Subject: Spinal decompression table for our clinics

Hello,

We run back-pain clinics and need a robotic spinal decompression table: a segmented electric couch with a built-in cord traction unit. Our therapists pull by hand or on fixed benches now, and the force is neither steady nor recorded. We expect to need 400 a year. It is a premium product: safety and a steady pull come before price.

Patients weigh up to 180 kg. The pull must reach 981 N (100 kgf) with at least 1.1 m of working cord, and must not be lost in friction under the legs. We also pull from up to 350 mm to either side, and at the neck up to 20 kgf, true within 2 kgf. No fault may pull harder than 1200 N. The patient must be able to end a pull without help from the computer, and a power cut must release it.

The top should go down to 700 mm or lower and up to 830 mm or higher. Back up 35°, legs up 20°, either one down 10°, low back tilted 20°, thighs up 60° with the lower legs level. Head up 20° and arms down 20° can be set by hand. Patients also lie face down. The pads under trunk and thighs should warm to 38 °C. Nothing may trap fingers.

Rooms are small: at most 3.1 m long and 1.0 m wide over everything, and 280 kg. One wall socket, 100 to 240 V, at most 390 W, through an IEC 60320 C14 inlet. The rules for medical electrical equipment apply.

The belts are ours. The chest belt ends in two hooks 96 mm apart, the pelvic belt in one pull strap.

Regards

---

**What the loads come to**

A 180 kg patient weighs 1766 N. I spread him as 14 kg on the head pad, 66 chest, 42 lumbar, 36 thigh and 22 calf. He also sits down on edges, so the back and leg sections must hold all of him in one place.

The pull of 981 N acts about 890 mm above the floor. It must close inside the machine. A separate traction stand of 100 kg, at a friction of 0.4, would hold only 100 × 9.81 × 0.4 = 392 N before it slid. So couch and traction unit share one base.

**One column, and why it has three stages**

A single lifting column leaves the floor free for the therapist's feet, and the base narrows to 480 mm between the column and the foot end. A rise of 130 mm would satisfy the clinics, and two profiles could give it. I go from 630 to 930 mm instead, so that heavy patients sit down more easily and tall therapists stoop less. The column then folds to 407 mm and rises by 300 mm. Two nested profiles of 370 mm would overlap by only 63 mm at the top, and 3000 N m would press on the slides with 48 kN. Three profiles share the travel and keep 216 mm, which gives 14 kN.

The lifted parts are estimated at 150 kg. With the patient that is 3240 N, against 4000 N rated. The pull bends the column's foot by 981 N × 0.85 m = 834 N m, against 3000 N m at rest.

The feet stand 280 mm off centre and the pads reach 325 mm. A patient on the edge tips with 1766 × 0.045 = 79 N m, while the table's own weight holds with about 690 N m.

**Where the traction unit stands**

On the leg section it would swing with every leg posture, screen included. On the base it stays put. With the slide run out, the foot end and its knob reach 1303 mm from the main hinge, but the base ends at 1210 mm. An upright post at the base's end would be hit, and one further out would need a longer base. An arm that leans out at 48° clears the foot end, by about 80 mm where it comes closest: slide run out, legs dipped 15°, top at 780 mm.

Its two side tubes are 30 × 60 × 3 in S355. A central pull stresses them to about 60 MPa at the first screw hole. A pull from the outermost side pulley, shared by the lever rule, puts about 170 MPa into the nearer tube.

For side pulls, a cross bar carries six pulleys at 145, 267 and 405 mm each side. Their 60° grooves let the cord leave 30° out of plane.

**Keeping the pull out of the upholstery**

About 100 kg of the patient lies below the waist. On a fixed top, friction of 0.4 would swallow some 390 N. So lumbar, thigh and calf pads ride on a carriage with 150 mm of travel: two folded steel channels on four acetal rollers with ball bearings, 618 mm apart. A damper of 5 N per mm/s limits its speed and rubber buffers end its travel. A knob turns a dog into a rack with a notch every 25 mm.

**Back, legs and pads**

Both main sections turn on 25 mm pins in PTFE-lined bushes. The seats are bored after welding, and shims take up the frames' widths.

- Back: a 10 kN actuator gives at least 1040 N m. Patient and frame need about 390 N m.
- Legs: a 12 kN actuator gives at least 12 kN × 237 mm = 2844 N m, and 3468 N m when level, where its lever is 289 mm. A patient who sits on the very end with the slide run out asks about 2750 N m when level, and about 2400 N m with the legs raised 25°. A 10 kN actuator would give only 2370 N m there, so he could sit on the end only with the legs level, and he may forget that.
- Thighs: the patient asks 36 × 9.81 × 0.171 + 22 × 9.81 × 0.342 = 134 N m, and the drive gives 315 N m. Links keep the calf pad level.
- Lumbar: 42 × 9.81 × 0.096 = 40 N m, against 140 N m.

The two pad actuators only pull. A pad comes down by its own weight and is never driven shut on a hand. Safety edges on the side covers stop these drives and lift the pads again. Lockable gas springs hold head and armrests, and the head pad has a face opening.

**The cord drive and its ways out**

The cord lies in one layer on a grooved drum, 32 mm from its axis. Full pull needs 981 × 0.032 = 31.4 N m, and the worm motor gives 36. The range of 2330° moves 1300 mm of cord.

Motor current would be a poor measure of force, because friction in the worm hides it. Instead the cord turns half round a pulley on a 7075 beam. Twice the pull, 66.5 mm above the gauges, on a neck of 40 × 15 gives 87 MPa: a clear signal, far from yield.

A worm cannot be pulled back, so a tooth clutch that opens without power joins drum and motor. Patient switch, stop key and an overload trip at 1080 N act on a relay loop without the processor. The motor then pays out until the pull is under 50 N, and the clutch opens. At a current limit of 2.8 A the motor would make 36 × 2.8 / 2.6 = 38.8 N m, or 1212 N. So the limit is the rated 2.6 A, which gives 36 N m, or 1125 N. The worm's friction shifts this, so the stalled pull must be measured with the gear cold and warm.

For the neck, the hook takes a wire rope in a lined sheath with about 190° of bends. At a friction of 0.04 to 0.07, 79 to 88% of the force arrives. The controller corrects for this with one factor for a rising and one for a falling pull. The trip at 1080 N comes far too late for a neck, so the neck loop pulls through a breakaway link that parts just above 22 kgf. The link comes in the box and is screwed fast to the loop when the table is set up, so that nobody pulls without it. Like the neck set, it is left off the model.

**Making 400 a year**

Frames are sawn box section and laser-cut plate in S355, welded in jigs and powder coated. This volume does not call for castings, and slots, eyes and stops cost little more than laser time. Deck, shrouds and arm panels are aluminium to save mass. The unit's case is moulded in PC-ABS with 3.5 mm walls; holes that would need slides in the mould are drilled in a jig. Pulleys and drum are turned aluminium. Column, actuators, gas springs, clutch, motors, power supplies and control box are bought.

**Leads**

Mains stays in the base, on a tray that draws out at the head end. Only 24 V, signals and earth go up the column. Leads cross the main hinge in a loose half turn and reach the carriage in a rolling U. Tray, base, centre frame, back frame, leg frame and carriage each have an earth screw.

**Assembly and service**

The base comes first, then column, shroud and deck, centre frame, both sections, head and armrests, carriage, arm and traction unit. The unit is built and calibrated on its own chassis and held by four M8 screws. The knot's pocket opens on the drum's barrel, so a cord is changed with the drive in place.

**Check against the brief**

The model below still lacks what this text leaves to be worked out: wider slides in the column, a stronger back drive, and frames, springs and drives that carry a seated patient on every pad. Each protects someone, so it cannot be released without all of them. The record of each pull is also still missing.

- Patient of 180 kg: missed where he sits on the head pad, an armrest or a raised pad, and where he sits on the foot end while it lifts. Elsewhere column and drives carry him by calculation; the frames are to be tested.
- Pull of 981 N: not shown yet. It takes 31.4 of 36 N m, and the other 4.6 must cover the friction of pulleys and bushes, which is to be measured at full pull, also round a side pulley.
- 1.1 m of cord: met, 1300 mm.
- Steady and recorded pull: the beam measures it and the controller holds it; how steadily is to be tested. A record of each pull isn't in the model yet, and how the main board keeps one must be worked out.
- Friction under the legs: the carriage rolls instead of sliding, but the drag of its rollers, damper and leads under 100 kg is unknown until it is measured.
- Side pull from 350 mm: met, 405 mm.
- Neck, 20 kgf within 2 kgf: force available; accuracy and the force at which the link parts to be tested.
- Never above 1200 N: trip at 1080 N; to be tested.
- Patient's stop, and release on a power cut: provided; to be tested.
- Top height: met, 630 to 930 mm.
- Angles: met one at a time. Back 40° up, legs 25° up, both 15° down, lumbar 25°, thighs 70°, head 25°, armrests 25° down.
- Face down: met, with an opening of 160 × 70 mm in the head pad.
- Pads at 38 °C: to be tested.
- Fingers: to be tested.
- Size: met, about 2.79 m long and 0.88 m wide over the cross bar.
- Mass: specified at 250 kg, the estimated sum of the pieces. That is under 280 kg, but the stronger parts still to be worked out add to it; to be weighed.
- Supply: one socket and C14 inlet met; 390 W not shown yet. One couch motor, heaters, lights and boards take about 265 W at 24 V, which leaves room for losses within 390 W. The stronger back drive's current has still to be added to this sum.
- Medical rules, including leakage current: to be tested.
- Belts: met. Two loops 96 mm apart on the back frame take the chest belt, and a snap hook on the cord takes the pull strap.
- Price: not costed.

These weak spots remain:

- Sections dip only with the top at 780 mm or higher, or the armrests would come too near the deck.
- Leg and thigh angles together stay within 80°. Back, legs and half the lumbar tilt together stay within 40°.
- Head pad and armrests do not carry a seated patient, nor do the lumbar and thigh pads when raised. Someone will sit there, so their frames, springs and drives must be sized for his 1766 N; this adds mass. So must the back drive, of which he asks 1766 × 0.8 = 1413 N m at the head pad's end. Lying down he asks 66 × 9.81 × 0.207 + 14 × 9.81 × 0.61 = 218 of its 390 N m, so the frame adds 172, which makes 1585 N m. The drive gives 1040 N m at least; its force, its lever and the room for both are still to be worked out.
- The cross bar serves a level top only.
- The column bears 1500 N m in motion, so nobody may sit on the foot end while it lifts. Its slides must bear such a patient's 2750 N m in motion too, so they must be wider. How wide, and whether the thrust overcomes their friction, is still to be worked out. Longer profiles would not do: with the lowest top at 700 mm they would overlap by 321 mm instead of 216, for 1500 × 321 / 216 = 2229 N m.
- A patient on the lumbar pad's edge stresses the slide rail to an estimated 250 MPa. One who pushes up on the armrests stresses their spring sleeve to about 350 MPa. Both need a load test. S355 breaks at 470 MPa, and 470 / 250 = 1.9, where the medical rules ask at least 2.5. So the rails are folded from S700MC, which breaks at 750 MPa, and 750 / 250 = 3. It needs 4.5 mm inside its bends, and the rollers' edges are chamfered to clear them. Thicker rails would rub on their rollers, which clear them by only 1 mm. The sleeve's steel must break at 350 × 2.5 = 875 MPa or more, so its 42CrMo4 must be ordered quenched and tempered.

design.py (build123d, millimetres) builds the pieces and their assembly, and ends with product, the parts list, where each made piece names the folder of its shop programs. Its other words: bodies: what moves as one, the first standing still; joins: how the copies of a body hold; joints: a tree, each at 0 in the pose drawn; flexible: thin and springy; stops: copies that meet at the end of a range; loops: pins that close a linkage; couples: gears, screws, belts and cables; followers: pushed along until they touch; springs: their two ends; cables: drawn only; order: each copy with the way it comes from, and how far; show: about six seconds of the product at work; carries: the load of its use; yearly: how many are made in a year; spec: the ratings, loads, sizes and flows of such a product; drives: what moves each axis; tools: tool points with their payload; unit: two parts of one bought reducer or screw; tolerances: datums, sizes and fits that matter, by piece. Part 1 of 6:

FILE: design.py
"""Robotic spinal decompression table: a segmented couch on a lifting column, and a cord traction unit on a slanted arm."""
import math
from contextlib import contextmanager
from functools import cache

from build123d import *


# ---------------------------------------------------------------- Sizes
# X runs from head to foot and is 0 at the main hinge. The couch top's sizes are (x, z) from that hinge.
SIDES = (-1, 1)
CLEAR = {3: 3.4, 4: 4.5, 5: 5.5, 6: 6.6, 8: 9, 10: 11, 12: 13.5}  # ISO 273 clearance holes
EDGE_BREAK = 0.3  # sheets and plates that are too large to tumble have their cut edges broken before coating

# Box sections: width, height, wall
BASE_TUBE = (40, 80, 3)
DEEP_TUBE = (30, 60, 3)
FRAME_TUBE = (40, 40, 4)
SIDE_TUBE = (40, 50, 4)
YOKE_TUBE = (40, 30, 3)
SLIM_TUBE = (25, 50, 3)
FLAT_TUBE = (60, 20, 2.5)
PAD_TUBE = (30, 20, 2.5)
POST_TUBE = (20, 20, 2)
STUB_TUBE = (25, 25, 3)

HINGE_Z = 780
PAD_Z, PAD_H = 55, 60  # underside of the pads above the hinge; their thickness
TOP_RANGE = (630, 930)
TILT_HEIGHT = 780  # the lowest top at which a section may dip: the armrest, at its lowest, then stays 95 above the deck
UPPER_RANGE, LOWER_RANGE = (-15, 40), (-15, 25)
HEAD_RANGE, HEAD_POSE = (0, 25), 5
ARMREST_RANGE, ARMREST_POSE = (-25, 0), -15
LUMBAR_RANGE, THIGH_RANGE = (0, 25), (0, 70)
SLIDE_TRAVEL = 150
RELEASE_TURN, LOCK_TURN = 25, 90
CORD_D, DRUM_RANGE, TRACTION = 4, (-2180, 150), 981  # the drum's turn for 1300 of cord; newtons
PATIENT = {"Head": 14, "Chest": 66, "Lumbar": 42, "Thigh": 36, "Calf": 22}  # 180 kg, by pad

# Base
BASE_HEAD, BASE_FOOT, BASE_HALF, BASE_R = -560, 1210, 350, 100
WAIST, WAIST_HALF, WAIST_RUN, WAIST_R = (25, 640), 240, 248, 8
FRAME_TOP, DECK_T = 118, 3
FRAME_Z, FRAME_LOW = FRAME_TOP - BASE_TUBE[1] / 2, FRAME_TOP - BASE_TUBE[1]
SKIRT_T, SKIRT_LOW, SKIRT_ARCH = 3, 20, 63
DIFFUSER_T, DIFFUSER_Z, DIFFUSER_RUN = 3, (41, 85), 150
BEAM_Y, BASE_TIE_X = 190, 640
FOOT_X, FOOT_Y, FOOT_PLATE_T = (-435, 1080), 280, 12
END_PLATE_T, END_PLATE_HALF = 10, 245
BEAM_X = (FOOT_X[0] + BASE_TUBE[0] / 2, BASE_FOOT - END_PLATE_T)
BEAM_IN, BEAM_OUT = BEAM_Y - BASE_TUBE[0] / 2, BEAM_Y + BASE_TUBE[0] / 2
DECK_STUDS = [(x, s * (BEAM_OUT + 20)) for x in (-330, 950) for s in SIDES]
DECK_LUG_T, STUD_HEAD = 8, 2
TRAY_X, TRAY_Z, TRAY_L, TRAY_HALF, TRAY_T = -510, 27, 98, 200, 3  # a drawer in the head end
TRAY_FACE, TRAY_NOTCH, TRAY_SCREWS = BASE_HEAD - 1 - TRAY_T, 100, [(s * (TRAY_HALF + 17), z) for z in (52, 98) for s in SIDES]
TRAY_EAR = (TRAY_HALF + 28, TRAY_NOTCH + 12)
ADAPTER, ADAPTER_AT, ADAPTER_SCREWS = (32, 145, 60), (24, -108), [(0, -80), (0, 80)]
COUCH_SUPPLY, COUCH_SUPPLY_AT, COUCH_SUPPLY_SCREWS = (40, 190, 66), (-22, -88), [(0, -102), (0, 102)]
CONTACTOR, CONTACTOR_AT, CONTACTOR_SCREWS = (56, 36, 56), (2, 48), [(-35, 0), (35, 0)]
TERMINAL, TERMINAL_AT, TERMINAL_SCREWS = (40, 24, 18), (-5, 112), [(-26, 0), (26, 0)]
EARTH_AT, FRAME_EARTH_Y, UNIT_HOLE_Y, COUCH_HOLE_Y = (-5, 180), 180, 0, 80
INLET_Y, INLET_CUT, INLET_SCREWS = 150, (47.5, 27.5), [(0, -20), (0, 20)]  # IEC 60320 C14 module
CABLE_HOLE, ACCESS_HOLE = 20, 12  # for leads; for a screw's head or key
CLIP_H, BEAM_CLIP_X = 6, (-150, 130)  # cable clips
RIVET_NUT_HOLE, RIVET_NUT_HEAD = 6, 1  # M4

# Slanted arm
ARM_ANGLE, ARM_ROOT_Z, ARM_TOP_Z = 48, 88, 715
ARM_Y = (225, 105)  # side tubes at the root and at the top
ARM_PLATE_T, ARM_HEAD_T, ARM_FLANGE_T, ARM_PANEL_T = 8, 10, 15, 2
ARM_ROOT_X, ARM_HEAD_Z = BASE_FOOT + ARM_FLANGE_T, ARM_TOP_Z + ARM_HEAD_T
ARM_RUN = (ARM_TOP_Z - ARM_ROOT_Z) / math.sin(math.radians(ARM_ANGLE))
ARM_TAPER = math.degrees(math.atan2(ARM_Y[0] - ARM_Y[1], ARM_RUN))
ARM_BOLTS = [(s * y, z) for y, z in ((BEAM_Y - 2, 64), (150, 64), (BEAM_Y - 2, 102)) for s in SIDES]  # from outside, under the arm's panels
ARM_PANEL_SCREWS = (90, 430, 770)  # along a side tube
ARM_HEAD_X, ARM_HEAD_HALF = (1742, 1885), 125
SHELF, SHELF_RIB_X = (150, 130), 62
LEAD_HOLE, HOLSTER, HOLSTER_D, HOLSTER_SLOT = (1803, -72), (1862, 90), 23, 12

# Angle arm
STEM_X, STEM_HOLE_X = (1420, 1872), 1515
STEM_FOOT, STEM_FOOT_X, STEM_BOLTS, STEM_DOWEL = (130, 36, 12), 1809, [(-49, 2), (49, 2)], 8  # one foot on each side of the stem
STEM_Z, STEM_FOOT_Y = ARM_HEAD_Z + SIDE_TUBE[1] / 2, (SIDE_TUBE[0] + STEM_FOOT[1]) / 2
BAR_X, BAR_Z, BAR_HALF, BAR_SEAT_T, BAR_SCREW_Y = 1500, 829, 435, 4, 72
GUIDE_Y = (-405, -267, -145, 145, 267, 405)
GUIDE_D, GUIDE_H, GUIDE_PITCH_R, GUIDE_COLLAR, GUIDE_FLATS = 38, 14, 13, 7, 19
GUIDE_VEE, GUIDE_ROOT_R = 60, 2.2  # the cord may leave 30 degrees out of the pulley's plane before it meets the rim
GUIDE_Z = BAR_Z + SLIM_TUBE[0] / 2 + GUIDE_COLLAR + 1  # underside of the pulleys
GROOVE_W, GROOVE_R = 6.2, 3
BOSS_D = 16  # tapped bosses that are welded through a tube

# Column and shrouds
COLUMN_X, COLUMN_TOP = -5, -70
COLUMN_STAGES = ((150, 200), (134, 184), (118, 168))
COLUMN_WALL, COLUMN_STAGE_L, COLUMN_END_T, COLUMN_PLATE_T = 6, 370, 15, 12
COLUMN_FOOT_BOLTS = [(x, s * 112) for x in (-55, 55) for s in SIDES]
COLUMN_TOP_BOLTS = [(x, s * 62) for x in (-42, 42) for s in SIDES]
SHROUD_X, SHROUD_L, SHROUD_HALF, SHROUD_R, SHROUD_TOP = -19, 282, 140, 20, 473
SHROUD_SLOT, SHROUD_STEP, COVER_T, COVER_BEND = 60, 4, 1.5, 2
INNER_SHROUD_Z, SHROUD_WINDOW = (-460, -58.5), (25, -439, -330)
SHROUD_TAB, SHROUD_SCREW_X, SHROUD_FOOT_Y, SHROUD_EAR_Y = 180, 70, 157, 120

# Centre frame and main hinge
SADDLE_T, CHEEK_T, CHEEK_Y = 12, 6, 104
CRADLE_FOOT, CRADLE_HEAD = (95, -385), (-118, -355)  # cross tubes that carry the actuators
HINGE_TUBE_D, HINGE_TUBE_WALL, HINGE_TUBE_HALF, HINGE_COLLAR = 50, 5, 289, 4
HINGE_PIN_D, HINGE_SEAT, HINGE_PIN_L, HINGE_PIN_HEAD = 25, 28, 66.5, 6  # seat 28 H7 for an ISO 3547 bush
HINGE_BORE_L, HINGE_FLANGE, SHIM_T = 40, 1.5, 1  # none to three shims in each gap suit the welded frames
HUB_T, UPPER_HUB_Y, LOWER_HUB_Y = 10, 296, 309  # inner faces
CAP_Y = HINGE_TUBE_HALF + HINGE_COLLAR - HINGE_BORE_L + HINGE_PIN_L + HINGE_PIN_HEAD
CAP_D, CAP_H, CAP_RING_D, CAP_DISC_D, CAP_INLAY_T = 120, 25, 98, 84, 3
CAP_SCREWS = [(-17.5, 0), (17.5, 0)]
MOULD_WALL = 2.5
MOULD_R, MOULD_CORNER_R, BOSS_R = MOULD_WALL / 2, 1.5, 0.8  # inside corners: at a floor, between upright walls, at a boss's root
CAP_GUTTER = (4, 1.3)  # under the light ring's edge, which so clears the seat's round corner: width, depth
SADDLE_EARTH = (-58, -84)
LOOM_X, LOOM_SOCKET_Y, LOOM_SLOT, SOCKET_D, SOCKET_DEPTH = -50, (-18, 0, 18), (64, 24), 14, 8  # the column's plugs pass through the saddle
LOOM_CLAMP, LOOM_WAYS, LOOM_PITCH, LOOM_D, LOOM_SCREWS = (12, 84, 10), 8, 8.5, 7, [(0, -37), (0, 37)]
LOOM_R, TAB_T, TAB_L, TAB_EARTH = 38, 4, 26, (0, 50)  # the leads lie in a loose half turn round the hinge tube
SWITCH_D, SWITCH_L, SWITCH_GAP, PANEL_NUT_T = 12, 22, 2, 2  # proximity switches
SWITCH_LEAD = 3.5  # at that gap a switch answers when its target's edge is still this far from its axis
DIP_SWITCH_R, DIP_SWITCH_ANGLES, DIP_TRIP, VANE_W, VANE_EARTH = 45, (243, 290), 2, 16, (-58, -2)  # upper and lower section
VANE_BACK = DIP_TRIP + math.degrees(SWITCH_LEAD / DIP_SWITCH_R)
CHEEK_SWITCH_Z = FRAME_LOW + COLUMN_END_T + COLUMN_STAGE_L + PAD_Z + PAD_H - TILT_HEIGHT  # it meets the column's base stage

# Small hinges, forks and struts
PIVOT_D, PIVOT_SEAT, PIVOT_THREAD = 10, 12, 8  # ISO 7379 shoulder screw in an ISO 3547 bush, seat 12 H7
KNUCKLE_T, LUG_T, BUSH_FLANGE, EYE_R = 12, 8, 1, 12
END_PLAY = 0.5  # on each side of a welded frame
LUG_OFFSET = END_PLAY + BUSH_FLANGE + LUG_T / 2
FORK_T, FORK_GAP, DRIVE_GAP, SPRING_GAP, SHEAVE_GAP, SHEAVE_CHEEK_T, PIN_HOLE = 6, 30, 26, 16, 20, 4, 10.2  # for ISO 2341 pins
MAIN_PIN, GAUGE_PIN, DRIVE_PIN, SHORT_PIN = (12, 60), (10, 60), (10, 50), (10, 40)  # ISO 2341 B; fork and washers end 0.9 short of the cross hole
PIN_ENDS = {10: (18, 4.5), 12: (20, 5.5)}  # head; cross hole from the tip
PIN_WASHERS = {10: (20, 10.1, 2.5), 12: (25, 12.1, 3)}  # ISO 8738
TILT_ACTUATOR = (350, 200)  # drawn in, stroke
BACK_ACTUATOR, LUMBAR_ACTUATOR, THIGH_ACTUATOR = (270, 120), (270, 35), (278, 140)
HEAD_STRUT, ARM_STRUT, DAMPER = (324, 40), (380, 60), (282, 200)  # gas springs and the slide's damper
TILT_PINS = ((325, 10), (138, -380))  # housing end, rod end
BACK_PINS = ((-120, -315), (-124, -10))
LUMBAR_PINS, THIGH_PINS, PAD_DRIVE_Y = ((430, -35), (127, -48)), ((620, -35), (206, -19)), 172
ARM_SPRING_PINS, ARM_SPRING_Y = ((-215, -92), (-646, -48)), 90
HEAD_SPRING_PINS, HEAD_SPRING_Y = ((-450, -25), (-775, 15)), -95
DAMPER_PINS, DAMPER_Y = ((755, -35), (1055, -35)), -82
SHEAVE_D, SHEAVE_PITCH_R, SHEAVE_W, SHEAVE_SEAT = 62, 27, 19.4, 14  # seat for an HK1012 needle bearing
NECK_SHEAVE, NECK_ARM_Z, NECK_POST_END = (-496, -219), 24, -183
KEEPER_D, KEEPER_GAP, NECK_GUARD_PINS = 5, 1, [(-6.5, -39), (6.5, -39)]

# Neck cord: a wire rope in a PTFE-lined sheath, which runs in one easy sweep from the foot end to the neck pulley
ROPE_D, ROPE_LOOP_R, SHEATH_D, ROPE_PEG_L = 2.5, 8, 6, 40
ADJUSTER, ADJUSTER_HEAD, ADJUSTER_OUT = (8, 26), (10, 9), 12  # thread and length; flats and height; from its tab to its head
NECK_TAB_Z, NECK_PEG_Z = -172, -25
STUB_X, STUB_Y = 945, (-270, -225)
ROPE_EXIT, ROPE_BRACKET_W, ROPE_BRACKET_Z, FOOT_PEG_X = (1018, -74), 24, -47, 985
SHEATH_CLIPS = [(-150, 23), (-72, 31)]  # under the upper cross tubes: place across, angle from the couch's length
SHEATH_CLIP_X, LEG_CLIP_AT = 250, 45  # under the near side tube; up the near yoke legs

# Upper section
UPPER_CROSS_X, UPPER_SIDE_Y = (-65, -215, -365), 260
CHEST_LEAD_Y = 60
UPPER_Z = PAD_Z - FRAME_TUBE[1] / 2
UPPER_FRONT = UPPER_CROSS_X[2] - FRAME_TUBE[0] / 2
ANCHOR, ANCHOR_Y, ANCHOR_Z = (50, 26, 12), 48, 26  # the chest belt's loops: length, reach, bend
HEAD_HINGE, HEAD_STOP_R, HEAD_STOP_ANGLE = (-402, 40), 70, 245
HEAD_FRAME_X, HEAD_CROSS_X, HEAD_SIDE_Y = (-790, -415), (HEAD_SPRING_PINS[1][0], -430), 140
HEAD_KNUCKLE_Y = HEAD_SIDE_Y + PAD_TUBE[0] / 2 + KNUCKLE_T  # outer face
ARMREST_HINGE = (-128, 28)
ARMREST_STOP_R, ARMREST_STOP_ANGLE, ARMREST_KNUCKLE_L = 64, 200, 145  # inside the armrest's cover
ARMREST_X, ARMREST_Y, ARMREST_TIE_X = (-712, -210), 307, -350
ARMREST_CARRIER_X, ARMREST_CARRIER_L = (-670, -480), 90
ARMREST_COVER_END, ARMREST_COVER_SCREWS = -720, (-620, -420, -220)
SHAFT_D, SHAFT_SCREWS = 20, [(-5, 0), (5, 0)]
VALVE_LIFT, DIMPLE, DIMPLE_ANGLE = 2, 3.4, 3  # the dimples face the springs at mid swing, and stay 1 clear of the valve pins
SLEEVE_D, SLEEVE_WALL, SLEEVE_SEAT, VALVE_HOLE = 30, 4.5, 30.2, 6.5
SLEEVE_SCREW_X, GRIP_RING_T = 24.5, 1.5
SPRING_EYE_R, SPRING_EYE_T, SPRING_EYE_L = 21, 20, 36
ROD_THREAD, ROD_END = (10, 1), 17  # the gas spring's M10 x 1, and where it ends from the eye's centre
HANGER_Y, RELEASE_SEAT, RELEASE_SEAT_L = ARMREST_Y - (SLIM_TUBE[0] + HUB_T) / 2, 23, 12  # seat 23 H7 for an ISO 3547 bush
PADDLE_T, PADDLE_STOP_R, PADDLE_HOLE = 6, 28, 4.2
PADDLE_PIN_D, PADDLE_PIN_L, PADDLE_ANCHOR_L, PIN_NECK, PADDLE_SPRING_L = 6, 30, 20, (4, 3.5), 58  # DIN 1469 pins; neck: diameter, from the tip
SLEEVE_HALF = HANGER_Y + HUB_T / 2
RELEASE_HALF = SLEEVE_HALF + HINGE_FLANGE + END_PLAY
PADDLE_SPRING_Y = RELEASE_HALF + PADDLE_T - PADDLE_PIN_L + PIN_NECK[1]
PADDLE_ANCHOR = (ARM_SPRING_PINS[1][0] - PADDLE_SPRING_L, ARM_SPRING_PINS[1][1] + PADDLE_STOP_R)
COVER_Y, COVER_TOP, COVER_CREASE, COVER_LOW, COVER_BEVEL, COVER_LIP = 322, 52, -11, -31, 11, 24
ARMREST_Z = COVER_TOP - COVER_T - RIVET_NUT_HEAD - SLIM_TUBE[1] / 2
PAD_FRAME_Z = PAD_Z - PAD_TUBE[1] / 2

# Lower frame
LOWER_ROOT_X, LOWER_ROOT_Z, LOWER_END, LOWER_SIDE_Y, LOWER_Z = 65, -12, 960, 245, -10
LOWER_START, LOWER_LOW = LOWER_ROOT_X + FRAME_TUBE[0] / 2, LOWER_Z - FRAME_TUBE[1] / 2
SIDE_LOW = LOWER_LOW + FRAME_TUBE[1] - SIDE_TUBE[1]
GUARD_X, GUARD_T, GUARD_PLAY, GUARD_LIP = (86, 290), 3, 1.5, 18  # it stays inside the side cover over the whole travel
YOKE_X, YOKE_Z, YOKE_HALF, YOKE_ANGLE, YOKE_BAR_W = (463, 761), -85, 217, 58, 60
YOKE_TOP = YOKE_Z + YOKE_TUBE[1] / 2
SPINE_X, SPINE_Z, SPINE_SLOT, SPINE_SLOT_W = (443, 990), YOKE_Z - YOKE_TUBE[1], (870, 970), 8
STOP_T, STOP_SCREW_D, STOP_BOSS, STOP_POST = 12, 10, (20, 23), (25, 40)
BUFFER, BUFFER_PLATE_T, BUFFER_AT = (30, 20), 2, (-35, -10)
BUFFER_X = (THIGH_PINS[0][0] - STOP_POST[0] / 2 - BUFFER[1], THIGH_PINS[0][0] + STOP_POST[0] / 2 + BUFFER[1] + SLIDE_TRAVEL)
BACKBONE_X, BACKBONE_CLIP_X = (365, BUFFER_X[1]), 400
KEEL_X, KEEL_L, KEEL_H, KEEL_Y, KEEL_T = 650, 324, 37, 12, 3
ROLLER_X, ROLLER_Y, ROLLER_D, ROLLER_W = (312, 930), 272, 40, 20  # three shims go before or behind each bearing to suit the rails
BEARING, SWIVEL_BEARING = (10, 30, 9), (25, 47, 12)  # 6200, 6005
CONTROL_BOX, CONTROL_AT, CONTROL_SCREWS = (220, 88, 60), (617, 64), [(-116, -36), (116, 36)]
CONTROL_EARTH = (100, 54)
CONTROL_SOCKETS = [(y, z) for y in (-28, 0, 28) for z in (14, 31, 48)]  # in each end
LOWER_LOOM, SLIDE_LOOM = (385, 65, -6), (661, 145)  # lead clamps
SLIDE_CLIP_Y = ((130,), (-105, 60), (60,))  # under each cross tube of the carriage

# Carriage and leg frames
RAIL_X, RAIL_Y, RAIL_T, RAIL_PLAY = (115, 1117), (268, 298), 3, 1.5  # the carriage keeps a finger's 25 or more from the root tube
RAIL_TOP = LOWER_Z + ROLLER_D / 2 + RAIL_T
RAIL_H = ROLLER_D + RAIL_PLAY + 2 * RAIL_T
CROSS_X = (LUMBAR_PINS[0][0], THIGH_PINS[0][0], 1055)
CROSS_TOP = RAIL_TOP + FLAT_TUBE[1]
LUMBAR_HINGE, THIGH_HINGE, KNEE = (52, 44), (272, 75), (614, 44)
KNEE_R = 10.5
LINK_FOOT, LINK_Y = (660, -12), 205
LINK_HEAD = tuple(c + k - h for c, k, h in zip(LINK_FOOT, KNEE, THIGH_HINGE))
LUMBAR_FRAME_X, THIGH_FRAME_X, CALF_FRAME_X = (64, 245), (290, 600), (628, 1100)
LUMBAR_CROSS_X, THIGH_CROSS_X, CALF_CROSS_X = (130, 230), (310, 575), (700, LINK_HEAD[0])
PAD_SIDE_Y = 245
THIGH_LEAD_Y = 80  # the heater lead's clip beside the hinge
KNUCKLE_Y = PAD_SIDE_Y + PAD_TUBE[0] / 2 + KNUCKLE_T  # outer face
CALF_SIDE_Y = KNUCKLE_Y + END_PLAY + BUSH_FLANGE - PAD_TUBE[0] / 2
COVER_SCREW_X, COVER_SCREW_Y, COVER_BRACKET_T = (330, 520, 1060), 311, 4
STRIP_X, STRIP_Y, STRIP_W, STRIP_T = (104, 1119), 308.5, 20, 2  # safety edges on the side covers, under the pads
STRIP_CLIP_Y = 235
FOOT_END, END_CAP_T, END_COVER_T, END_COVER_HALF, END_COVER_LOW = 1125, 3, 2, 252, -72
END_CAP_SCREWS = {4: [(271, 3)], 3: [(258, -10), (314, -10)]}
END_COVER_SCREWS, COVER_POST = [(CROSS_X[2], s * 150) for s in SIDES], (12, 15)
LOOP_X, LOOP_L, LOOP_H, LOOP_D, LOOP_R, LOOP_Y = 414, 172, 64, 8, 14, 286
LOCK_Z, LOCK_KNOB_D, DOG_R, DOG_W = -5, 90, 42, 22
LOCK_X = CROSS_X[2] - FLAT_TUBE[0] / 2 - LUG_T - 0.1  # where the lock tube bears on its hanger
LOCK_TUBE, LOCK_SPIGOT, LOCK_PIN_D, LOCK_PIN_AT = (25, 190, 3), 30, 6, 21
DOG_AT, LOCK_SWITCH = (8, 183), (0, -30)  # along the tube: the dog that works stops and switch, and the one in the rack
RACK_PITCH, RACK_GAP, RACK_DEPTH, THRUST_PLAY = 25, 9.5, 21, 0.3
LOCK_STOPS = [(DOG_W / 2 + 6.5, -28), (-28, DOG_W / 2 + 6.5)]
LOCK_SPRING_H, LOCK_SHAFT_L, KNOB_BORE, KNOB_SEAT_L = 3, 114, 12, 12
LOCK_COLLAR, KNURL_D = FLAT_TUBE[0] + 2 * LUG_T + 0.1 + LOCK_SPRING_H, KNOB_BORE + 0.08
KNOB_X = FOOT_END + 2
KNOB_MOUTH = LOCK_X + LOCK_SHAFT_L - KNOB_X - KNOB_SEAT_L

# Pads: middle, length, width, height, run of the side shoulders, screws from the middle
PADS = {
    "Head": (-610, 396, 366, 55, 60, (120, HEAD_SIDE_Y)),
    "Chest": (-207, 370, 650, PAD_H, 85, (90, UPPER_SIDE_Y)),
    "Lumbar": (148, 220, 650, PAD_H, 85, (50, PAD_SIDE_Y)),
    "Thigh": (443, 314, 650, PAD_H, 85, (80, PAD_SIDE_Y)),
    "Calf": (882, 508, 650, PAD_H, 85, (110, CALF_SIDE_Y)),
    "Armrest": (-575, 350, 136, 42, 0, (95, 20)),
}
ARMREST_PAD_Y = 257
PAD_CORNER, PAD_ROUND, PAD_UNDER, VINYL_T, HEM, SKIVE, BOARD_T = 38, 27, 8, 1, 20, 2.5, 12
FACE_HOLE = (160, 70)
HEATER, HEATER_LEAD, HEATED = (140, 380, 1), (35, 92), ("Chest", "Lumbar", "Thigh")

# Traction unit: (y, z) from the middle of its underside
UNIT_AT = (1815, -215, 755)
UNIT_W, SHELL_W, FACE_W, SHELL_WALL, SHELL_BOW, SHELL_DRAFT = 320, 235, 186, 3.5, 9, 0.7
SEAM_Z, UNIT_FRONT, UNIT_REAR, FRONT_LEAN, TOP_SLOPE = 65, -112, 115, 4, 17
FRONT_L, TOP_L, BROW_R = 123, 221, 42
SHELL_CORNER_R = 6  # the tightest corner of the inner profile
BROW = (UNIT_FRONT + FRONT_L * math.sin(math.radians(FRONT_LEAN)), SEAM_Z + FRONT_L * math.cos(math.radians(FRONT_LEAN)))
FASCIA_W, FASCIA_T, FASCIA_FROM, FASCIA_TO = 182, 1.5, 66, 196  # up the front from the seam; along the top from the brow
SCREEN, SCREEN_WINDOW, SCREEN_AT = (116, 87), (140, 108), 118
DIAL_AT, DIAL_D, DIAL_H, DIAL_RING_D = (36, 65), 66, 15, 69
DIAL_BORE, DIAL_MOUTH, DIAL_SEAT_L = 5.9, 1, 9  # for a knurled 6 mm shaft
KEYS = {"Power": [(-58, 42)], "Stop": [(-23, 42)], "Menu": [(-58, 84), (-23, 84)]}
KEY_HOLE = 12.2
VENT_COUNT, VENT_PITCH, VENT_W = 31, 6, 2.8
HANDLE_H = (UNIT_W - SHELL_W) / 2
HANDLE = ([(-108, 0.2, 2), (-38, 0.2, 2), (-15, 62, 30), (107, 106, 10), (104, 182, 11), (-100, 120, 38)],
          [(-97, 0.8, 2), (-54, 0.8, 2), (-34, 77, 30), (102, 121, 8), (99, 167, 8), (-89, 111, 32)])  # at the shell, at the outer face
HANDLE_POCKET = [(-86, 32, 3), (-55, 32, 3), (-41, 84, 34), (93, 127, 3), (91, 155, 3), (-81, 104, 24)]
HANDLE_POCKET_DEPTH = 16
HANDLE_FOOT = ([(-108, -0.2, 2), (-107, -40, 14), (-86, -61, 6), (-48, -61, 8), (-38, -0.2, 2)],
               [(-97, -0.8, 2), (-96, -29, 8), (-87, -38, 5), (-62, -38, 6), (-54, -0.8, 2)])
HANDLE_SCREWS, HANDLE_FOOT_SCREWS = [(-68, 50), (-15, 108), (72, 135)], [(-84, -14), (-70, -24)]
STRAP_T, STRAP_SCREWS = 4, [(y, s * 12) for y in (0, 80) for s in SIDES]  # from the seam
GATE_RELIEF, GATE_RELIEF_Y = (14, 4), {1: -60, -1: -82}  # width, depth; in the upper and the lower shell
SHELL_SCREWS = [(s * 82, y) for y in (-74, 74) for s in SIDES]
UNIT_BOLTS = [(s * 42, y) for y in (-45, 45) for s in SIDES]  # DIN 912 M8 x 20, pattern
CHASSIS, CHASSIS_T = (88, -86, 105), 10  # half width, front, rear
CHASSIS_TOP = SHELL_WALL + CHASSIS_T
DRUM_AT, DRUM_X, DRUM_D, DRUM_W, DRUM_FLANGE_D, DRUM_FLANGE_T, CORD_X = (40, 60), -16, 60, 52, 76, 3, -13
DRUM_LEAD, DRUM_GROOVE, DRUM_VEE, DRUM_RELIEF, DEAD_TURNS = 4.5, (2.3, 1.6), 60, 7, 2  # one layer; the groove's floor and depth
DRUM_RUN_OUT = 3  # the chamfer at each end of the grooved land
KNOT_POCKET, KNOT_FLOOR = (12, 14, 5.5), 10  # along the drum, across it, corner; from the middle of the cord's hole
KNOT_R, KNOT_HOLE, KNOT_ANGLE = 15, 5, 90 - DRUM_RANGE[1]
KNOT_Z, KNOT_HOLE_Z = (DRUM_FLANGE_T + gap - DRUM_W / 2 for gap in (3, 4))  # where the first turn starts; the cord's hole
CORD_KEEPER_W, CORD_KEEPER_ARC, CORD_KEEPER_WALL, CORD_KEEPER_SCREWS = 40, (-110, 60), 5, [(-12, 30), (12, 30)]
CLUTCH_D, CLUTCH_HUB_T, CLUTCH_TRAVEL, ARMATURE_T, DRIVE_FLANGE = 74, 4, 1, 5, 3  # its teeth are 0.6 high
ROTOR_GAP = CLUTCH_HUB_T + CLUTCH_TRAVEL + ARMATURE_T  # from the drum's face, kept by a spacer
FEELER_BLOCK, FEELER_AT, FEELER_T, FEELER_SCREWS = (50, 12, 43), (-19, -8.5), 6.4, [(0, -4.75), (0, 4.75)]  # the cord's end switches
FEELER_SEATS = [(s * 15.5, 0) for s in SIDES]  # on the block: for the dead turns, and for the last turn
FEELER_HINGE, FEELER_PRESSED = (7.6, -8.6), 9
DRIVE_SHAFT_D, DRIVE_SEAT = 15, 21  # seat 21 H7 for an ISO 2795 bush
BRACKET_T, MOTOR_BRACKET_X, END_BRACKET_X, BRACKET_SCREW_Y = 12, 56, -68, 19
BRACKET_HALF, BRACKET_DOWEL_Y, BRACKET_DOWEL_D, BRACKET_REAR_Z = 45, 37, 5, 17
MOTOR_SCREWS = [(a * 30, b * 30) for a in SIDES for b in SIDES]
CASE_SCREWS, CLUTCH_SCREWS = [(-36, 0), (36, 0)], [(24, 0), (0, 24), (-24, 0), (0, -24)]
ARBOR_PINS = [(0, -25), (0, 25)]
GAUGE_SHEAVE, GAUGE_AT = (-52, 109), (5, 29)  # a measuring and an overload bridge lie side by side
GAUGE_W, GAUGE_H, GAUGE_NECK, GAUGE_SCREWS, GAUGE_BOLT_Y = 40, 62, 15, [(-15, 52), (15, 52)], 21
GAUGE_FLOAT, GAUGE_POSE = (GAUGE_W - SHEAVE_W) / 2, -9  # the sheave follows the cord along its pin, which keeps the fleet angle near 2.5 degrees
SPINDLE_BORE, SPINDLE_MOUTH = 14, (20, 68)  # room for the cord's sway: diameter, depth
EXIT_Z = GAUGE_SHEAVE[1] + SHEAVE_PITCH_R
EXIT_POST_T, EXIT_HEAD, EXIT_BOLT_X, EXIT_VENTS = 20, 42, (-42, 30), [(x, 80) for x in (-45, -19, 7, 33)]
HOUSING_D, HOUSING_L, HOUSING_FLANGE, HOUSING_SCREWS = 56, 75, (80, 8), [(a * 24, b * 24) for a in SIDES for b in SIDES]
CIRCLIP_GROOVE = (23.9, -HOUSING_L - 1.4, -HOUSING_L - 0.1)  # for DIN 471 25 x 1.2
SWIVEL_REACH, SWIVEL_COLLAR, SWIVEL_POSE = 90, 8, -6.5
PANEL_T, PANEL_NOTCH = 2, (72, 158)
PANEL_SCREWS = [(CORD_X + s * 36, 99) for s in SIDES]
SOCKETS = {"Supply": (63, 118), "Patient": (63, 143), "Couch": (41, 143), "Fuse": (41, 118)}
CARRIER_T, CARRIER_SCREWS, BOARD_STANDOFF = 2, [(25, -25), (25, 25)], 8
BOARD_X, STRAP_X = END_BRACKET_X - BRACKET_T / 2 - CARRIER_T - BOARD_STANDOFF, SHELL_W / 2 - SHELL_WALL - 0.2 - STRAP_T / 2
PCB_T, PCB_INSET = 1.6, 5
MAIN_BOARD, MAIN_BOARD_AT = (110, 76), (-5, 132)
MOTOR_BOARD, MOTOR_BOARD_AT = (126, 62), (-7, 56)
MOTOR_PLUGS = {"Supply": (47, 70), "Patient": (47, 56), "Motor": (47, 42), "Stop": (-62, 68), "Reset": (-62, 57), "Overload": (-62, 44),
               "Clutch": (-8, 32), "Couch": (5, 32), "Link": (-26, 80)}
MAIN_PLUGS = {"Link": (-26, 101), "Screen": (-20, 163), "Gauge": (-53, 111), "Dial": (-53, 124), "Power": (-53, 135), "Enter": (-53, 145), "Escape": (-53, 155), "Encoder": (43, 135), "Ends": (43, 151),
              "Couch": (43, 118)}

# Standard parts: head diameter, head height, key
CAP_HEADS = {2: (3.8, 2, 1.5), 4: (7, 4, 3), 5: (8.5, 5, 4), 6: (10, 6, 5), 8: (13, 8, 6), 10: (16, 10, 8), 12: (18, 12, 10)}  # ISO 4762
BUTTON_HEADS = {3: (5.7, 1.65, 2), 4: (7.6, 2.2, 2.5), 8: (14, 4.4, 5)}  # ISO 7380
LEAD_SCREW_D, LEAD_SCREW_PITCH, NUT_TUBE_L = 20, 4, 334  # Tr 20 x 4 in the column
HOOK_AT, HOOK_ANGLE, HOOK_L = (800, -208), -16, 70
HANDSET_X = 700


# ---------------------------------------------------------------- Sketch and feature helpers
ABOVE, BELOW = (Align.CENTER, Align.CENTER, Align.MIN), (Align.CENTER, Align.CENTER, Align.MAX)


def polar(r, angle, centre=(0, 0)):
    return centre[0] + r * math.cos(math.radians(angle)), centre[1] + r * math.sin(math.radians(angle))


def less(a, b):
    return a[0] - b[0], a[1] - b[1]


def oblong(x0, x1, y0, y1, r=2):
    return [(x0, y0, r), (x1, y0, r), (x1, y1, r), (x0, y1, r)]


def centred(length, width, r=2):
    return oblong(-length / 2, length / 2, -width / 2, width / 2, r)


def outline(corners):
    """A polygon of corners (x, y) or (x, y, radius)."""
    with BuildSketch() as sketch:
        Polygon(*[c[:2] for c in corners], align=None)
        for x, y, r in (c for c in corners if len(c) > 2 and c[2]):
            fillet(sketch.vertices().sort_by_distance((x, y, 0))[0], r)
    return sketch.sketch


def wrapped(eyes):
    """An outline drawn anticlockwise round points (x, y) and circles (x, y, radius)."""
    eyes = [(*e, 0)[:3] for e in eyes]
    runs = []
    for a, b in zip(eyes, eyes[1:] + eyes[:1]):
        angle = math.degrees(math.atan2(b[1] - a[1], b[0] - a[0]) + math.asin((a[2] - b[2]) / math.dist(a[:2], b[:2])))
        runs.append((polar(a[2], angle - 90, a), polar(b[2], angle - 90, b), angle, b[2]))
    with BuildSketch() as sketch:
        with BuildLine():
            for (start, end, angle, r), following in zip(runs, runs[1:] + runs[:1]):
                Line(start, end)
                if r:
                    TangentArc(end, following[0], tangent=polar(1, angle))
        make_face()
    return sketch.sketch


def inset(corners, by, closed=True, least=0.5):
    """The same corners moved to the left of their run: inward, for an anticlockwise outline. No radius falls under least."""
    moved, count = [], len(corners)
    for k, corner in enumerate(corners):
        here = Vector(corner[:2])
        before, after = (here - Vector(corners[k - 1][:2])).normalized(), (Vector(corners[(k + 1) % count][:2]) - here).normalized()
        if not closed:
            before, after = (after if k == 0 else before), (before if k == count - 1 else after)
        point = here + Vector(0, 0, 1).cross(before + after) * (by / (1 + before.dot(after)))
        r = (*corner, 0)[2]
        moved.append((point.X, point.Y, r and max(r - by * math.copysign(1, before.cross(after).Z), least)))
    return moved


def bent(line, t):
    """The section of a bent sheet that lies to the left of a line of corners."""
    return outline(line + inset(line, t, closed=False)[::-1])


def arc_slot(r, start, sweep_by, pin=PIVOT_D, centre=(0, 0), play=0.5):
    """A curved slot whose ends stop a pin after it has turned through sweep_by."""
    lost = math.degrees(play / 2 / r)
    with BuildSketch() as sketch:
        with BuildLine(mode=Mode.PRIVATE):
            path = CenterArc(centre, r, start + lost, sweep_by - 2 * lost)
        SlotArc(path, pin + play)
    return sketch.sketch


def plate(shape, t, holes=(), cuts=()):
    """A flat plate about z = 0. holes: (diameter, places)."""
    with BuildPart() as part:
        with BuildSketch():
            add(outline(shape) if isinstance(shape, list) else shape)
            for d, places in holes:
                with Locations(*places):
                    Circle(d / 2, mode=Mode.SUBTRACT)
            for cut in cuts:
                add(outline(cut) if isinstance(cut, list) else cut, mode=Mode.SUBTRACT)
        extrude(amount=t / 2, both=True)
    return part.part


def tube(section, length, holes=(), start=None, end=None):
    """A box section from x = 0 to length. holes: (diameter, x places, walls), walls being "y", "z" or one wall such as "+z". start, end: outward normals of slanted cuts."""
    w, h, wall = section
    spare = 2 * max(w, h)
    with BuildPart() as part:
        with BuildSketch(Plane.YZ.offset(-spare * bool(start))):
            RectangleRounded(w, h, 2 * wall)
            RectangleRounded(w - 2 * wall, h - 2 * wall, wall, mode=Mode.SUBTRACT)
        extrude(amount=length + spare * (bool(start) + bool(end)))
        for x, normal in ((0, start), (length, end)):
            if normal:
                split(bisect_by=Plane((x, 0, 0), z_dir=normal), keep=Keep.BOTTOM)
        for d, places, walls in holes:
            way = Vector(0, walls[-1] == "y", walls[-1] == "z") * (-1 if walls[0] == "-" else 1)
            with Locations(*[Plane((x, 0, 0), z_dir=way) for x in places]):
                Cylinder(d / 2, spare, align=ABOVE if len(walls) > 1 else Align.CENTER, mode=Mode.SUBTRACT)
    return part.part


def turned(profile):
    """A solid of revolution about Z from corners (radius, z)."""
    with BuildPart() as part:
        revolve(Plane.XZ * outline(profile), Axis.Z)
    return part.part


def ring(outer, inner, height):
    with BuildPart() as part:
        with BuildSketch():
            Circle(outer / 2)
            if inner:
                Circle(inner / 2, mode=Mode.SUBTRACT)
        extrude(amount=height)
    return part.part


def mirrored(piece, about=Plane.XZ):
    with BuildPart() as part:
        add(piece)
        mirror(about=about, mode=Mode.REPLACE)
    return part.part


def tapered(low, high, z0, z1):
    """A drafted solid between two outlines."""
    with BuildPart() as part:
        loft([Plane.XY.offset(z0) * outline(low), Plane.XY.offset(z1) * outline(high)], ruled=True)
    return part.part


def level_face(part, z):
    """The largest flat face at a height."""
    return part.faces().filter_by(Plane.XY).filter_by_position(Axis.Z, z - 0.01, z + 0.01).sort_by(SortBy.AREA)[-1]


def cut_edges(sheet, t):
    """Each flat face of a sheet, with those edges of its outline and openings that are cut and not bent."""
    def is_cut(edge):
        one, other = (face.normal_at(edge @ 0.5) for face in sheet.faces() if edge in face.edges())
        return one.dot(other) < 0.9 and not edge.is_closed

    flats = sheet.faces().filter_by(GeomType.PLANE).filter_by(lambda face: face.area > t * face.outer_wire().length)
    return {flat: flat.edges().filter_by(is_cut) for flat in flats}


def deburred(sheet, t):
    """A sheet or plate with its cut edges chamfered on both sides."""
    with BuildPart() as part:
        add(sheet)
        chamfer([edge for edges in cut_edges(part.part, t).values() for edge in edges], EDGE_BREAK)
    return part.part


# ---------------------------------------------------------------- Base
def base_edge():
    """The near edge of the base, from head to foot."""
    return [(BASE_HEAD, -BASE_HALF, BASE_R), (WAIST[0] - WAIST_RUN, -BASE_HALF, WAIST_R + SKIRT_T), (WAIST[0], -WAIST_HALF, WAIST_R),
            (WAIST[1], -WAIST_HALF, WAIST_R), (WAIST[1] + WAIST_RUN, -BASE_HALF, WAIST_R + SKIRT_T), (BASE_FOOT, -BASE_HALF, BASE_R)]


def deck_blank():
    x0, x1, y, notch = SHROUD_X - SHROUD_L / 2 - 1, SHROUD_X + SHROUD_L / 2 + 1, SHROUD_HALF + 1, SHROUD_SLOT / 2
    opening = [(x0, -y, 8), (x1, -y, 8), (x1, -notch), (x1 + 28, -notch, 2), (x1 + 28, notch, 2), (x1, notch), (x1, y, 8), (x0, y, 8)]
    return plate(base_edge() + [(x, -y, r) for x, y, r in base_edge()[::-1]], DECK_T, cuts=[opening])


def make_deck():
    return deburred(deck_blank(), DECK_T)


def skirt_line():
    """The near skirt's outer face from above, from head to foot."""
    return [(BASE_HEAD, 0), *base_edge(), (BASE_FOOT, -END_PLATE_HALF)]


def skirt_arch():
    return [(WAIST[0] - WAIST_RUN + 5, SKIRT_LOW), (WAIST[1] + WAIST_RUN - 5, SKIRT_LOW), (WAIST[1] + 5, SKIRT_ARCH), (WAIST[0] - 5, SKIRT_ARCH)]


@cache
def skirt_blank():
    with BuildPart() as skirt:
        extrude(Plane.XY.offset(SKIRT_LOW) * bent(skirt_line(), SKIRT_T), FRAME_TOP - SKIRT_LOW)
        extrude(Plane.XZ * outline(skirt_arch()), 2 * BASE_HALF, mode=Mode.SUBTRACT)
        with BuildSketch(Plane.YZ.offset(BASE_HEAD)):  # for the supply tray
            RectangleRounded(2 * TRAY_HALF + 10, 2 * TRAY_NOTCH, 5)
            with Locations(*TRAY_SCREWS):
                Circle(RIVET_NUT_HOLE / 2)
        extrude(amount=SKIRT_T, mode=Mode.SUBTRACT)
    return skirt.part


@cache
def make_near_skirt():
    """Both lower edges are broken; the deck covers the upper ones."""
    with BuildPart() as skirt:
        add(skirt_blank())
        rim = skirt.faces().filter_by(lambda face: face.normal_at().Z < -0.9 and face.center().Z < SKIRT_ARCH + 1)
        chamfer(Shell(rim).edges().filter_by(lambda edge: sum(edge in face.edges() for face in rim) == 1 and abs(edge.length - SKIRT_T) > 0.01), EDGE_BREAK)
    return skirt.part


def make_far_skirt():
    return mirrored(make_near_skirt())


def make_light_diffuser():
    half, flare = (WAIST[1] - WAIST[0]) / 2, (BASE_HALF - WAIST_HALF) * DIFFUSER_RUN / WAIST_RUN
    line = [(-half - DIFFUSER_RUN, -flare), (-half, 0, WAIST_R), (half, 0, WAIST_R), (half + DIFFUSER_RUN, -flare)]
    with BuildPart() as diffuser:
        extrude(bent(inset(line, SKIRT_T, closed=False), DIFFUSER_T), DIFFUSER_Z[1] - DIFFUSER_Z[0])
    return diffuser.part


def make_base_beam():
    return tube(BASE_TUBE, BEAM_X[1] - BEAM_X[0], [(6.6, [60], "-z")])  # vent


def make_base_cross_tube():
    half = BASE_HALF - SKIRT_T
    return tube(BASE_TUBE, 2 * half, [(CLEAR[12], [half - FOOT_Y, half + FOOT_Y], "-z"), (CABLE_HOLE, [half + UNIT_HOLE_Y, half + COUCH_HOLE_Y], "y"), (4, [half + FRAME_EARTH_Y], "+y")])


def make_base_tie():
    return tube(BASE_TUBE, 2 * BEAM_IN, [(CABLE_HOLE, [BEAM_IN], "y")])


def make_outrigger():
    return tube(BASE_TUBE, BASE_HALF - SKIRT_T - BEAM_OUT, [(CLEAR[12], [FOOT_Y - BEAM_OUT], "-z")])


def make_foot_plate():
    return plate(centred(28, 50), FOOT_PLATE_T, [(12, [(0, 0)])])


def column_plate_blank():
    shroud_screws = [(SHROUD_X - COLUMN_X + a * SHROUD_SCREW_X, s * SHROUD_FOOT_Y) for a in SIDES for s in SIDES]
    return plate(oblong(-115, 90, -BEAM_Y - 8, BEAM_Y + 8, 6), COLUMN_PLATE_T, [(10, COLUMN_FOOT_BOLTS), (4, shroud_screws)], [centred(70, 150, 20)])


def make_column_plate():
    """The tapped holes lie open below, and are countersunk there."""
    with BuildPart() as part:
        add(deburred(column_plate_blank(), COLUMN_PLATE_T))
        chamfer(part.faces().sort_by(Axis.Z)[0].edges().filter_by(lambda edge: edge.is_closed), EDGE_BREAK)
    return part.part


def make_base_end_plate():
    return plate(oblong(-END_PLATE_HALF, END_PLATE_HALF, SKIRT_LOW, FRAME_TOP, 0), END_PLATE_T, [(10, ARM_BOLTS), (CABLE_HOLE, [(0, FRAME_Z)])])


def make_deck_lug():
    return plate(centred(30, 40), DECK_LUG_T, [(7, [(0, 0)])])


def shifted(points, by):
    return [(x + by[0], y + by[1]) for x, y in points]


def tray_front():
    """The tray's corners (y, z), seen from the head end."""
    ear, top = TRAY_EAR
    half = [(TRAY_HALF, TRAY_Z - TRAY_T - 1), (TRAY_HALF, TRAY_Z + 14), (ear, TRAY_Z + 14, 4), (ear, top, 4)]
    return half + [(-c[0], *c[1:]) for c in half[::-1]]


def make_supply_tray():
    face, (ear, top) = TRAY_FACE - TRAY_X, TRAY_EAR
    with BuildPart() as tray:
        extrude(Plane.XZ * bent([(face, top + 1), (face, TRAY_Z - TRAY_T, 2 * TRAY_T), (TRAY_L / 2, TRAY_Z - TRAY_T)], TRAY_T), ear + 1, both=True)
        extrude(Plane.YZ * outline(tray_front()), TRAY_L, both=True, mode=Mode.INTERSECT)
        with BuildSketch(Plane.YZ.offset(face)):
            with Locations((INLET_Y, FRAME_Z)):
                RectangleRounded(*INLET_CUT, 2)
                with Locations(*INLET_SCREWS):
                    Circle(3 / 2)
            with Locations(*TRAY_SCREWS):
                Circle(5.5 / 2)
        extrude(amount=TRAY_T, mode=Mode.SUBTRACT)
        with Locations(*shifted(ADAPTER_SCREWS, ADAPTER_AT), *shifted(COUCH_SUPPLY_SCREWS, COUCH_SUPPLY_AT), *shifted(CONTACTOR_SCREWS, CONTACTOR_AT), *shifted(TERMINAL_SCREWS, TERMINAL_AT), EARTH_AT):
            Cylinder(4 / 2, TRAY_Z, align=ABOVE, mode=Mode.SUBTRACT)
    return tray.part


# ---------------------------------------------------------------- Slanted arm and angle arm
def arm_frame():
    """X up the arm's middle, Z out of its upper face."""
    return Pos(ARM_ROOT_X, 0, ARM_ROOT_Z) * Rot(0, -ARM_ANGLE, 0)


def arm_tube_frame(side):
    return arm_frame() * Pos(0, side * ARM_Y[0], 0) * Rot(0, 0, -side * ARM_TAPER)


def arm_panel_screws():
    return [polar(run, -s * ARM_TAPER, (0, s * ARM_Y[0])) for run in ARM_PANEL_SCREWS for s in SIDES]


@cache
def make_near_arm_tube():
    axes = Plane(arm_tube_frame(-1))
    root, top = [tuple(Vector(n).dot(a) for a in (axes.x_dir, axes.y_dir, axes.z_dir)) for n in ((-1, 0, 0), (0, 0, 1))]
    return tube(DEEP_TUBE, math.hypot(ARM_RUN, ARM_Y[0] - ARM_Y[1]), [(RIVET_NUT_HOLE, ARM_PANEL_SCREWS, "z")], root, top)


def make_far_arm_tube():
    return mirrored(make_near_arm_tube())

def arm_panel(face):
    """The white panel on the upper (1) or lower (-1) face of the arm."""
    slope, rise = math.tan(math.radians(ARM_ANGLE)), face * DEEP_TUBE[1] / 2
    ends = (rise * slope + 6, ARM_RUN - rise / slope - 6)
    near = [(x, -ARM_Y[0] - 9 + x * math.tan(math.radians(ARM_TAPER)), 3) for x in ends]
    return plate(near + [(x, -y, r) for x, y, r in near[::-1]], ARM_PANEL_T, [(5.5, arm_panel_screws())])


def make_upper_arm_panel():
    return arm_panel(1)


def make_lower_arm_panel():
    return arm_panel(-1)


def make_arm_flange():
    return plate(oblong(-END_PLATE_HALF, END_PLATE_HALF, ARM_ROOT_Z - 52, ARM_ROOT_Z + 46), ARM_FLANGE_T, [(CLEAR[10], ARM_BOLTS)], [oblong(-115, 115, FRAME_Z - 20, FRAME_Z + 32, 15)])


def on_stem_feet(points):
    return [(STEM_FOOT_X + x, s * (STEM_FOOT_Y + y)) for x, y in points for s in SIDES]


def make_arm_head():
    """The patient switch stands in a keyhole, and its lead leaves by the open side."""
    (x0, x1), (x, y), slot = [end - UNIT_AT[0] for end in ARM_HEAD_X], less(HOLSTER, (UNIT_AT[0], 0)), HOLSTER_SLOT / 2
    edge = oblong(x0, x1, -ARM_HEAD_HALF, ARM_HEAD_HALF, 8)
    edge[2:2] = [(x1, y - slot, 5), (x, y - slot), (x, y + slot), (x1, y + slot, 5)]
    holes = [(10, on_stem_feet(STEM_BOLTS)), (STEM_DOWEL, on_stem_feet([(0, 0)])), (CABLE_HOLE, [LEAD_HOLE]), (HOLSTER_D, [HOLSTER])]
    return plate(edge, ARM_HEAD_T, [(d, shifted(p, (-UNIT_AT[0], 0))) for d, p in holes])


def make_shelf_rib():
    rise, tip = UNIT_AT[2] + SHELL_WALL - ARM_HEAD_Z - ARM_PLATE_T, UNIT_AT[1] - SHELF[1] / 2 + 10
    return plate([(-62, 0), (-78, rise, 6), (tip, rise), (tip, rise - 4), (-ARM_HEAD_HALF - 40, 0)], ARM_PLATE_T)


def make_unit_shelf():
    return plate(centred(*SHELF, 8), ARM_PLATE_T, [(CLEAR[8], UNIT_BOLTS)])


def make_angle_arm_stem():
    return tube(SIDE_TUBE, STEM_X[1] - STEM_X[0], [(CLEAR[8], [STEM_HOLE_X - STEM_X[0]], "y")])


def make_angle_arm_foot():
    return plate(centred(*STEM_FOOT[:2], 3), STEM_FOOT[2], [(CLEAR[10], STEM_BOLTS), (STEM_DOWEL, [(0, 0)])])


def make_angle_arm_riser():
    return tube(SLIM_TUBE, BAR_Z - SLIM_TUBE[0] / 2 - STEM_Z - SIDE_TUBE[1] / 2 - 2 * BAR_SEAT_T, [(4.5, [18], "-z")])  # vent


def make_angle_arm_seat():
    return plate(centred(70, 70, 6), BAR_SEAT_T)


def make_angle_arm_bar():
    posts = [BAR_HALF + y for y in GUIDE_Y]
    return tube(SLIM_TUBE, 2 * BAR_HALF, [(BOSS_D, posts, "+y"), (CLEAR[8], posts, "-y"), (5, posts, "+z"), (6, [BAR_HALF + s * BAR_SCREW_Y for s in SIDES], "+y")])


def pulley_post_blank():
    """It is screwed down on the bar's lower wall and steadied by the upper one; its collar stays just clear."""
    r, corner, low, under = BOSS_D / 2 - 0.1, GUIDE_FLATS / 2 + 1.5, SLIM_TUBE[2] - GUIDE_COLLAR - SLIM_TUBE[0], 0.4 - GUIDE_COLLAR
    return turned([(4, low), (r - 0.5, low), (r, low + 0.5), (r, under), (corner, under), (corner, -1), (corner - 2, 0), (4, 0)])


def pulley_post_hexagon():
    with BuildSketch() as hexagon:
        RegularPolygon(GUIDE_FLATS / 2, 6, major_radius=False)
    return hexagon.sketch


def make_pulley_post():
    with BuildPart() as post:
        add(pulley_post_blank())
        extrude(pulley_post_hexagon(), -GUIDE_COLLAR - SLIM_TUBE[0], mode=Mode.INTERSECT)
    return post.part


def groove(rim, pitch_r, z):
    """The corners of a cord groove in a pulley's rim."""
    root, half = pitch_r - CORD_D / 2 - 0.1, GROOVE_W / 2
    return [(rim, z - half - 1), (rim - 1, z - half), (root, z - half, GROOVE_R), (root, z + half, GROOVE_R), (rim - 1, z + half), (rim, z + half + 1)]


def guide_vee():
    """The radius at which the flanks of a guide pulley's groove meet, and its half width at the rim."""
    half = math.radians(GUIDE_VEE / 2)
    apex = GUIDE_PITCH_R - CORD_D / 2 - 0.1 + GUIDE_ROOT_R * (1 - 1 / math.sin(half))
    return apex, (GUIDE_D / 2 - apex) * math.tan(half)


def make_guide_pulley():
    r, seat, middle, (apex, half) = GUIDE_D / 2, PIVOT_SEAT / 2, GUIDE_H / 2, guide_vee()
    vee = [(r, middle - half), (apex, middle, GUIDE_ROOT_R), (r, middle + half)]
    return turned([(seat, 0.4), (seat + 0.4, 0), (r - 0.3, 0), (r, 0.3), *vee, (r, GUIDE_H - 0.3), (r - 0.3, GUIDE_H), (8.5, GUIDE_H), (8.5, 8.7), (seat, 8.7)])


# ---------------------------------------------------------------- Shrouds and centre frame
def shroud_tab(line):
    """A tab of the shroud, from a line of corners (y, z)."""
    with BuildPart() as tab:
        extrude(Plane.YZ * bent(line, COVER_T), SHROUD_TAB / 2, both=True)
    return tab.part


def lower_shroud_blank():
    x, y, slot, foot = SHROUD_L / 2, SHROUD_HALF, SHROUD_SLOT / 2, 14  # the cables pass under its lower edge
    tab = shroud_tab([(-y, foot + 1), (-y, COVER_T, COVER_BEND), (-SHROUD_FOOT_Y - 8, COVER_T)])
    with BuildPart() as shroud:
        extrude(Plane.XY.offset(foot) * bent([(x, slot), (x, y, SHROUD_R), (-x, y, SHROUD_R), (-x, -y, SHROUD_R), (x, -y, SHROUD_R), (x, -slot)], COVER_T), SHROUD_TOP - FRAME_LOW - foot)
        add([tab, mirrored(tab)])
        with Locations(*[(a * SHROUD_SCREW_X, s * SHROUD_FOOT_Y) for a in SIDES for s in SIDES]):
            Hole(5.5 / 2)
    return shroud.part


def make_lower_shroud():
    return deburred(lower_shroud_blank(), COVER_T)


def upper_shroud_blank():
    x, y, r = SHROUD_L / 2 - SHROUD_STEP, SHROUD_HALF - SHROUD_STEP, SHROUD_R - SHROUD_STEP
    low, top = INNER_SHROUD_Z
    with BuildPart() as shroud:
        extrude(Plane.XY.offset(low) * bent([(-x, -0.3), (-x, -y, r), (x, -y, r), (x, -0.3)], COVER_T), top - low - 6)
        add(shroud_tab([(8 - SHROUD_EAR_Y, top), (-y, top, COVER_BEND + COVER_T), (-y, top - 7)]))
        extrude(Plane.YZ * outline(oblong(-SHROUD_WINDOW[0], SHROUD_WINDOW[0], *SHROUD_WINDOW[1:], 3)), SHROUD_L, mode=Mode.SUBTRACT)
        with Locations(*[(a * SHROUD_SCREW_X, -SHROUD_EAR_Y, top) for a in SIDES]):
            Hole(5.5 / 2)
    return shroud.part


@cache
def make_near_upper_shroud():
    return deburred(upper_shroud_blank(), COVER_T)


def make_far_upper_shroud():
    return mirrored(make_near_upper_shroud())


def make_saddle():
    cable_slot = Pos(LOOM_X - COLUMN_X, 0) * SlotOverall(*LOOM_SLOT, rotation=90)
    return plate(centred(COLUMN_STAGES[0][0], 2 * CHEEK_Y, 0), SADDLE_T, [(CLEAR[10], COLUMN_TOP_BOLTS), (4, [SADDLE_EARTH])], [cable_slot])


def make_loom_tab():
    return plate(oblong(-TAB_L, 8, -LOOM_CLAMP[1] / 2, LOOM_CLAMP[1] / 2), TAB_T, [(4, LOOM_SCREWS)])


def make_carriage_loom_tab():
    return plate(oblong(-TAB_L, 8, -LOOM_CLAMP[1] / 2, TAB_EARTH[1] + 7), TAB_T, [(4, LOOM_SCREWS + [TAB_EARTH])])


def cheek_switches():
    """Where the switches stand that see the upper and the lower section dip, and the column low."""
    return [*[polar(DIP_SWITCH_R, angle) for angle in DIP_SWITCH_ANGLES], (COLUMN_X, CHEEK_SWITCH_Z)]


def vane_edge(angle):
    return [polar(DIP_SWITCH_R + s * VANE_W / 2, angle) for s in SIDES]


def make_upper_vane():
    (inner, outer), x, z = vane_edge(DIP_SWITCH_ANGLES[0] - VANE_BACK), UPPER_CROSS_X[0], PAD_Z - FRAME_TUBE[1]
    return plate([(x + 12, z), (x - 12, z), (-50, -34, 20), outer, inner, (-33, -20, 20)], TAB_T, [(4, [VANE_EARTH])])


def make_lower_vane():
    (inner, outer), x = vane_edge(DIP_SWITCH_ANGLES[1] + VANE_BACK), LOWER_ROOT_X - FRAME_TUBE[0] / 2
    return plate([inner, outer, (x, -36, 10), (x, LOWER_Z + 10), (x - 8, LOWER_Z + 10), (31, -24, 15)], TAB_T)


def make_cradle_cheek():
    shoulder = COLUMN_TOP + SADDLE_T + 2
    edge = wrapped([(0, 0, 34), (-34, shoulder), (-106, shoulder - 8, 8), (-144, CRADLE_HEAD[1] - 12, 8), (106, CRADLE_FOOT[1] - 27, 8), (106, CRADLE_FOOT[1] + 40, 8), (70, shoulder - 8, 8), (28, shoulder)])
    bar_low, bar_top = CHEEK_SWITCH_Z - 15, CHEEK_SWITCH_Z + 15
    windows = [[(-100, -325, 20), (65, -350, 20), (55, bar_low, 20), (-92, bar_low, 20)], [(-88, bar_top, 20), (52, bar_top, 20), (40, -115, 20), (-75, -115, 20)]]
    return plate(edge, CHEEK_T, [(HINGE_TUBE_D + 0.4, [(0, 0)]), (SWITCH_D + 0.2, cheek_switches())], windows)


def make_cradle_tube():
    return tube(DEEP_TUBE, 2 * CHEEK_Y, [(6.6, [30], "-z")])  # vent


def make_shroud_ear():
    return plate(centred(SHROUD_TAB - 10, 2 * (SHROUD_EAR_Y - CHEEK_Y - CHEEK_T)), CHEEK_T, [(4, [(a * SHROUD_SCREW_X, 0) for a in SIDES])])
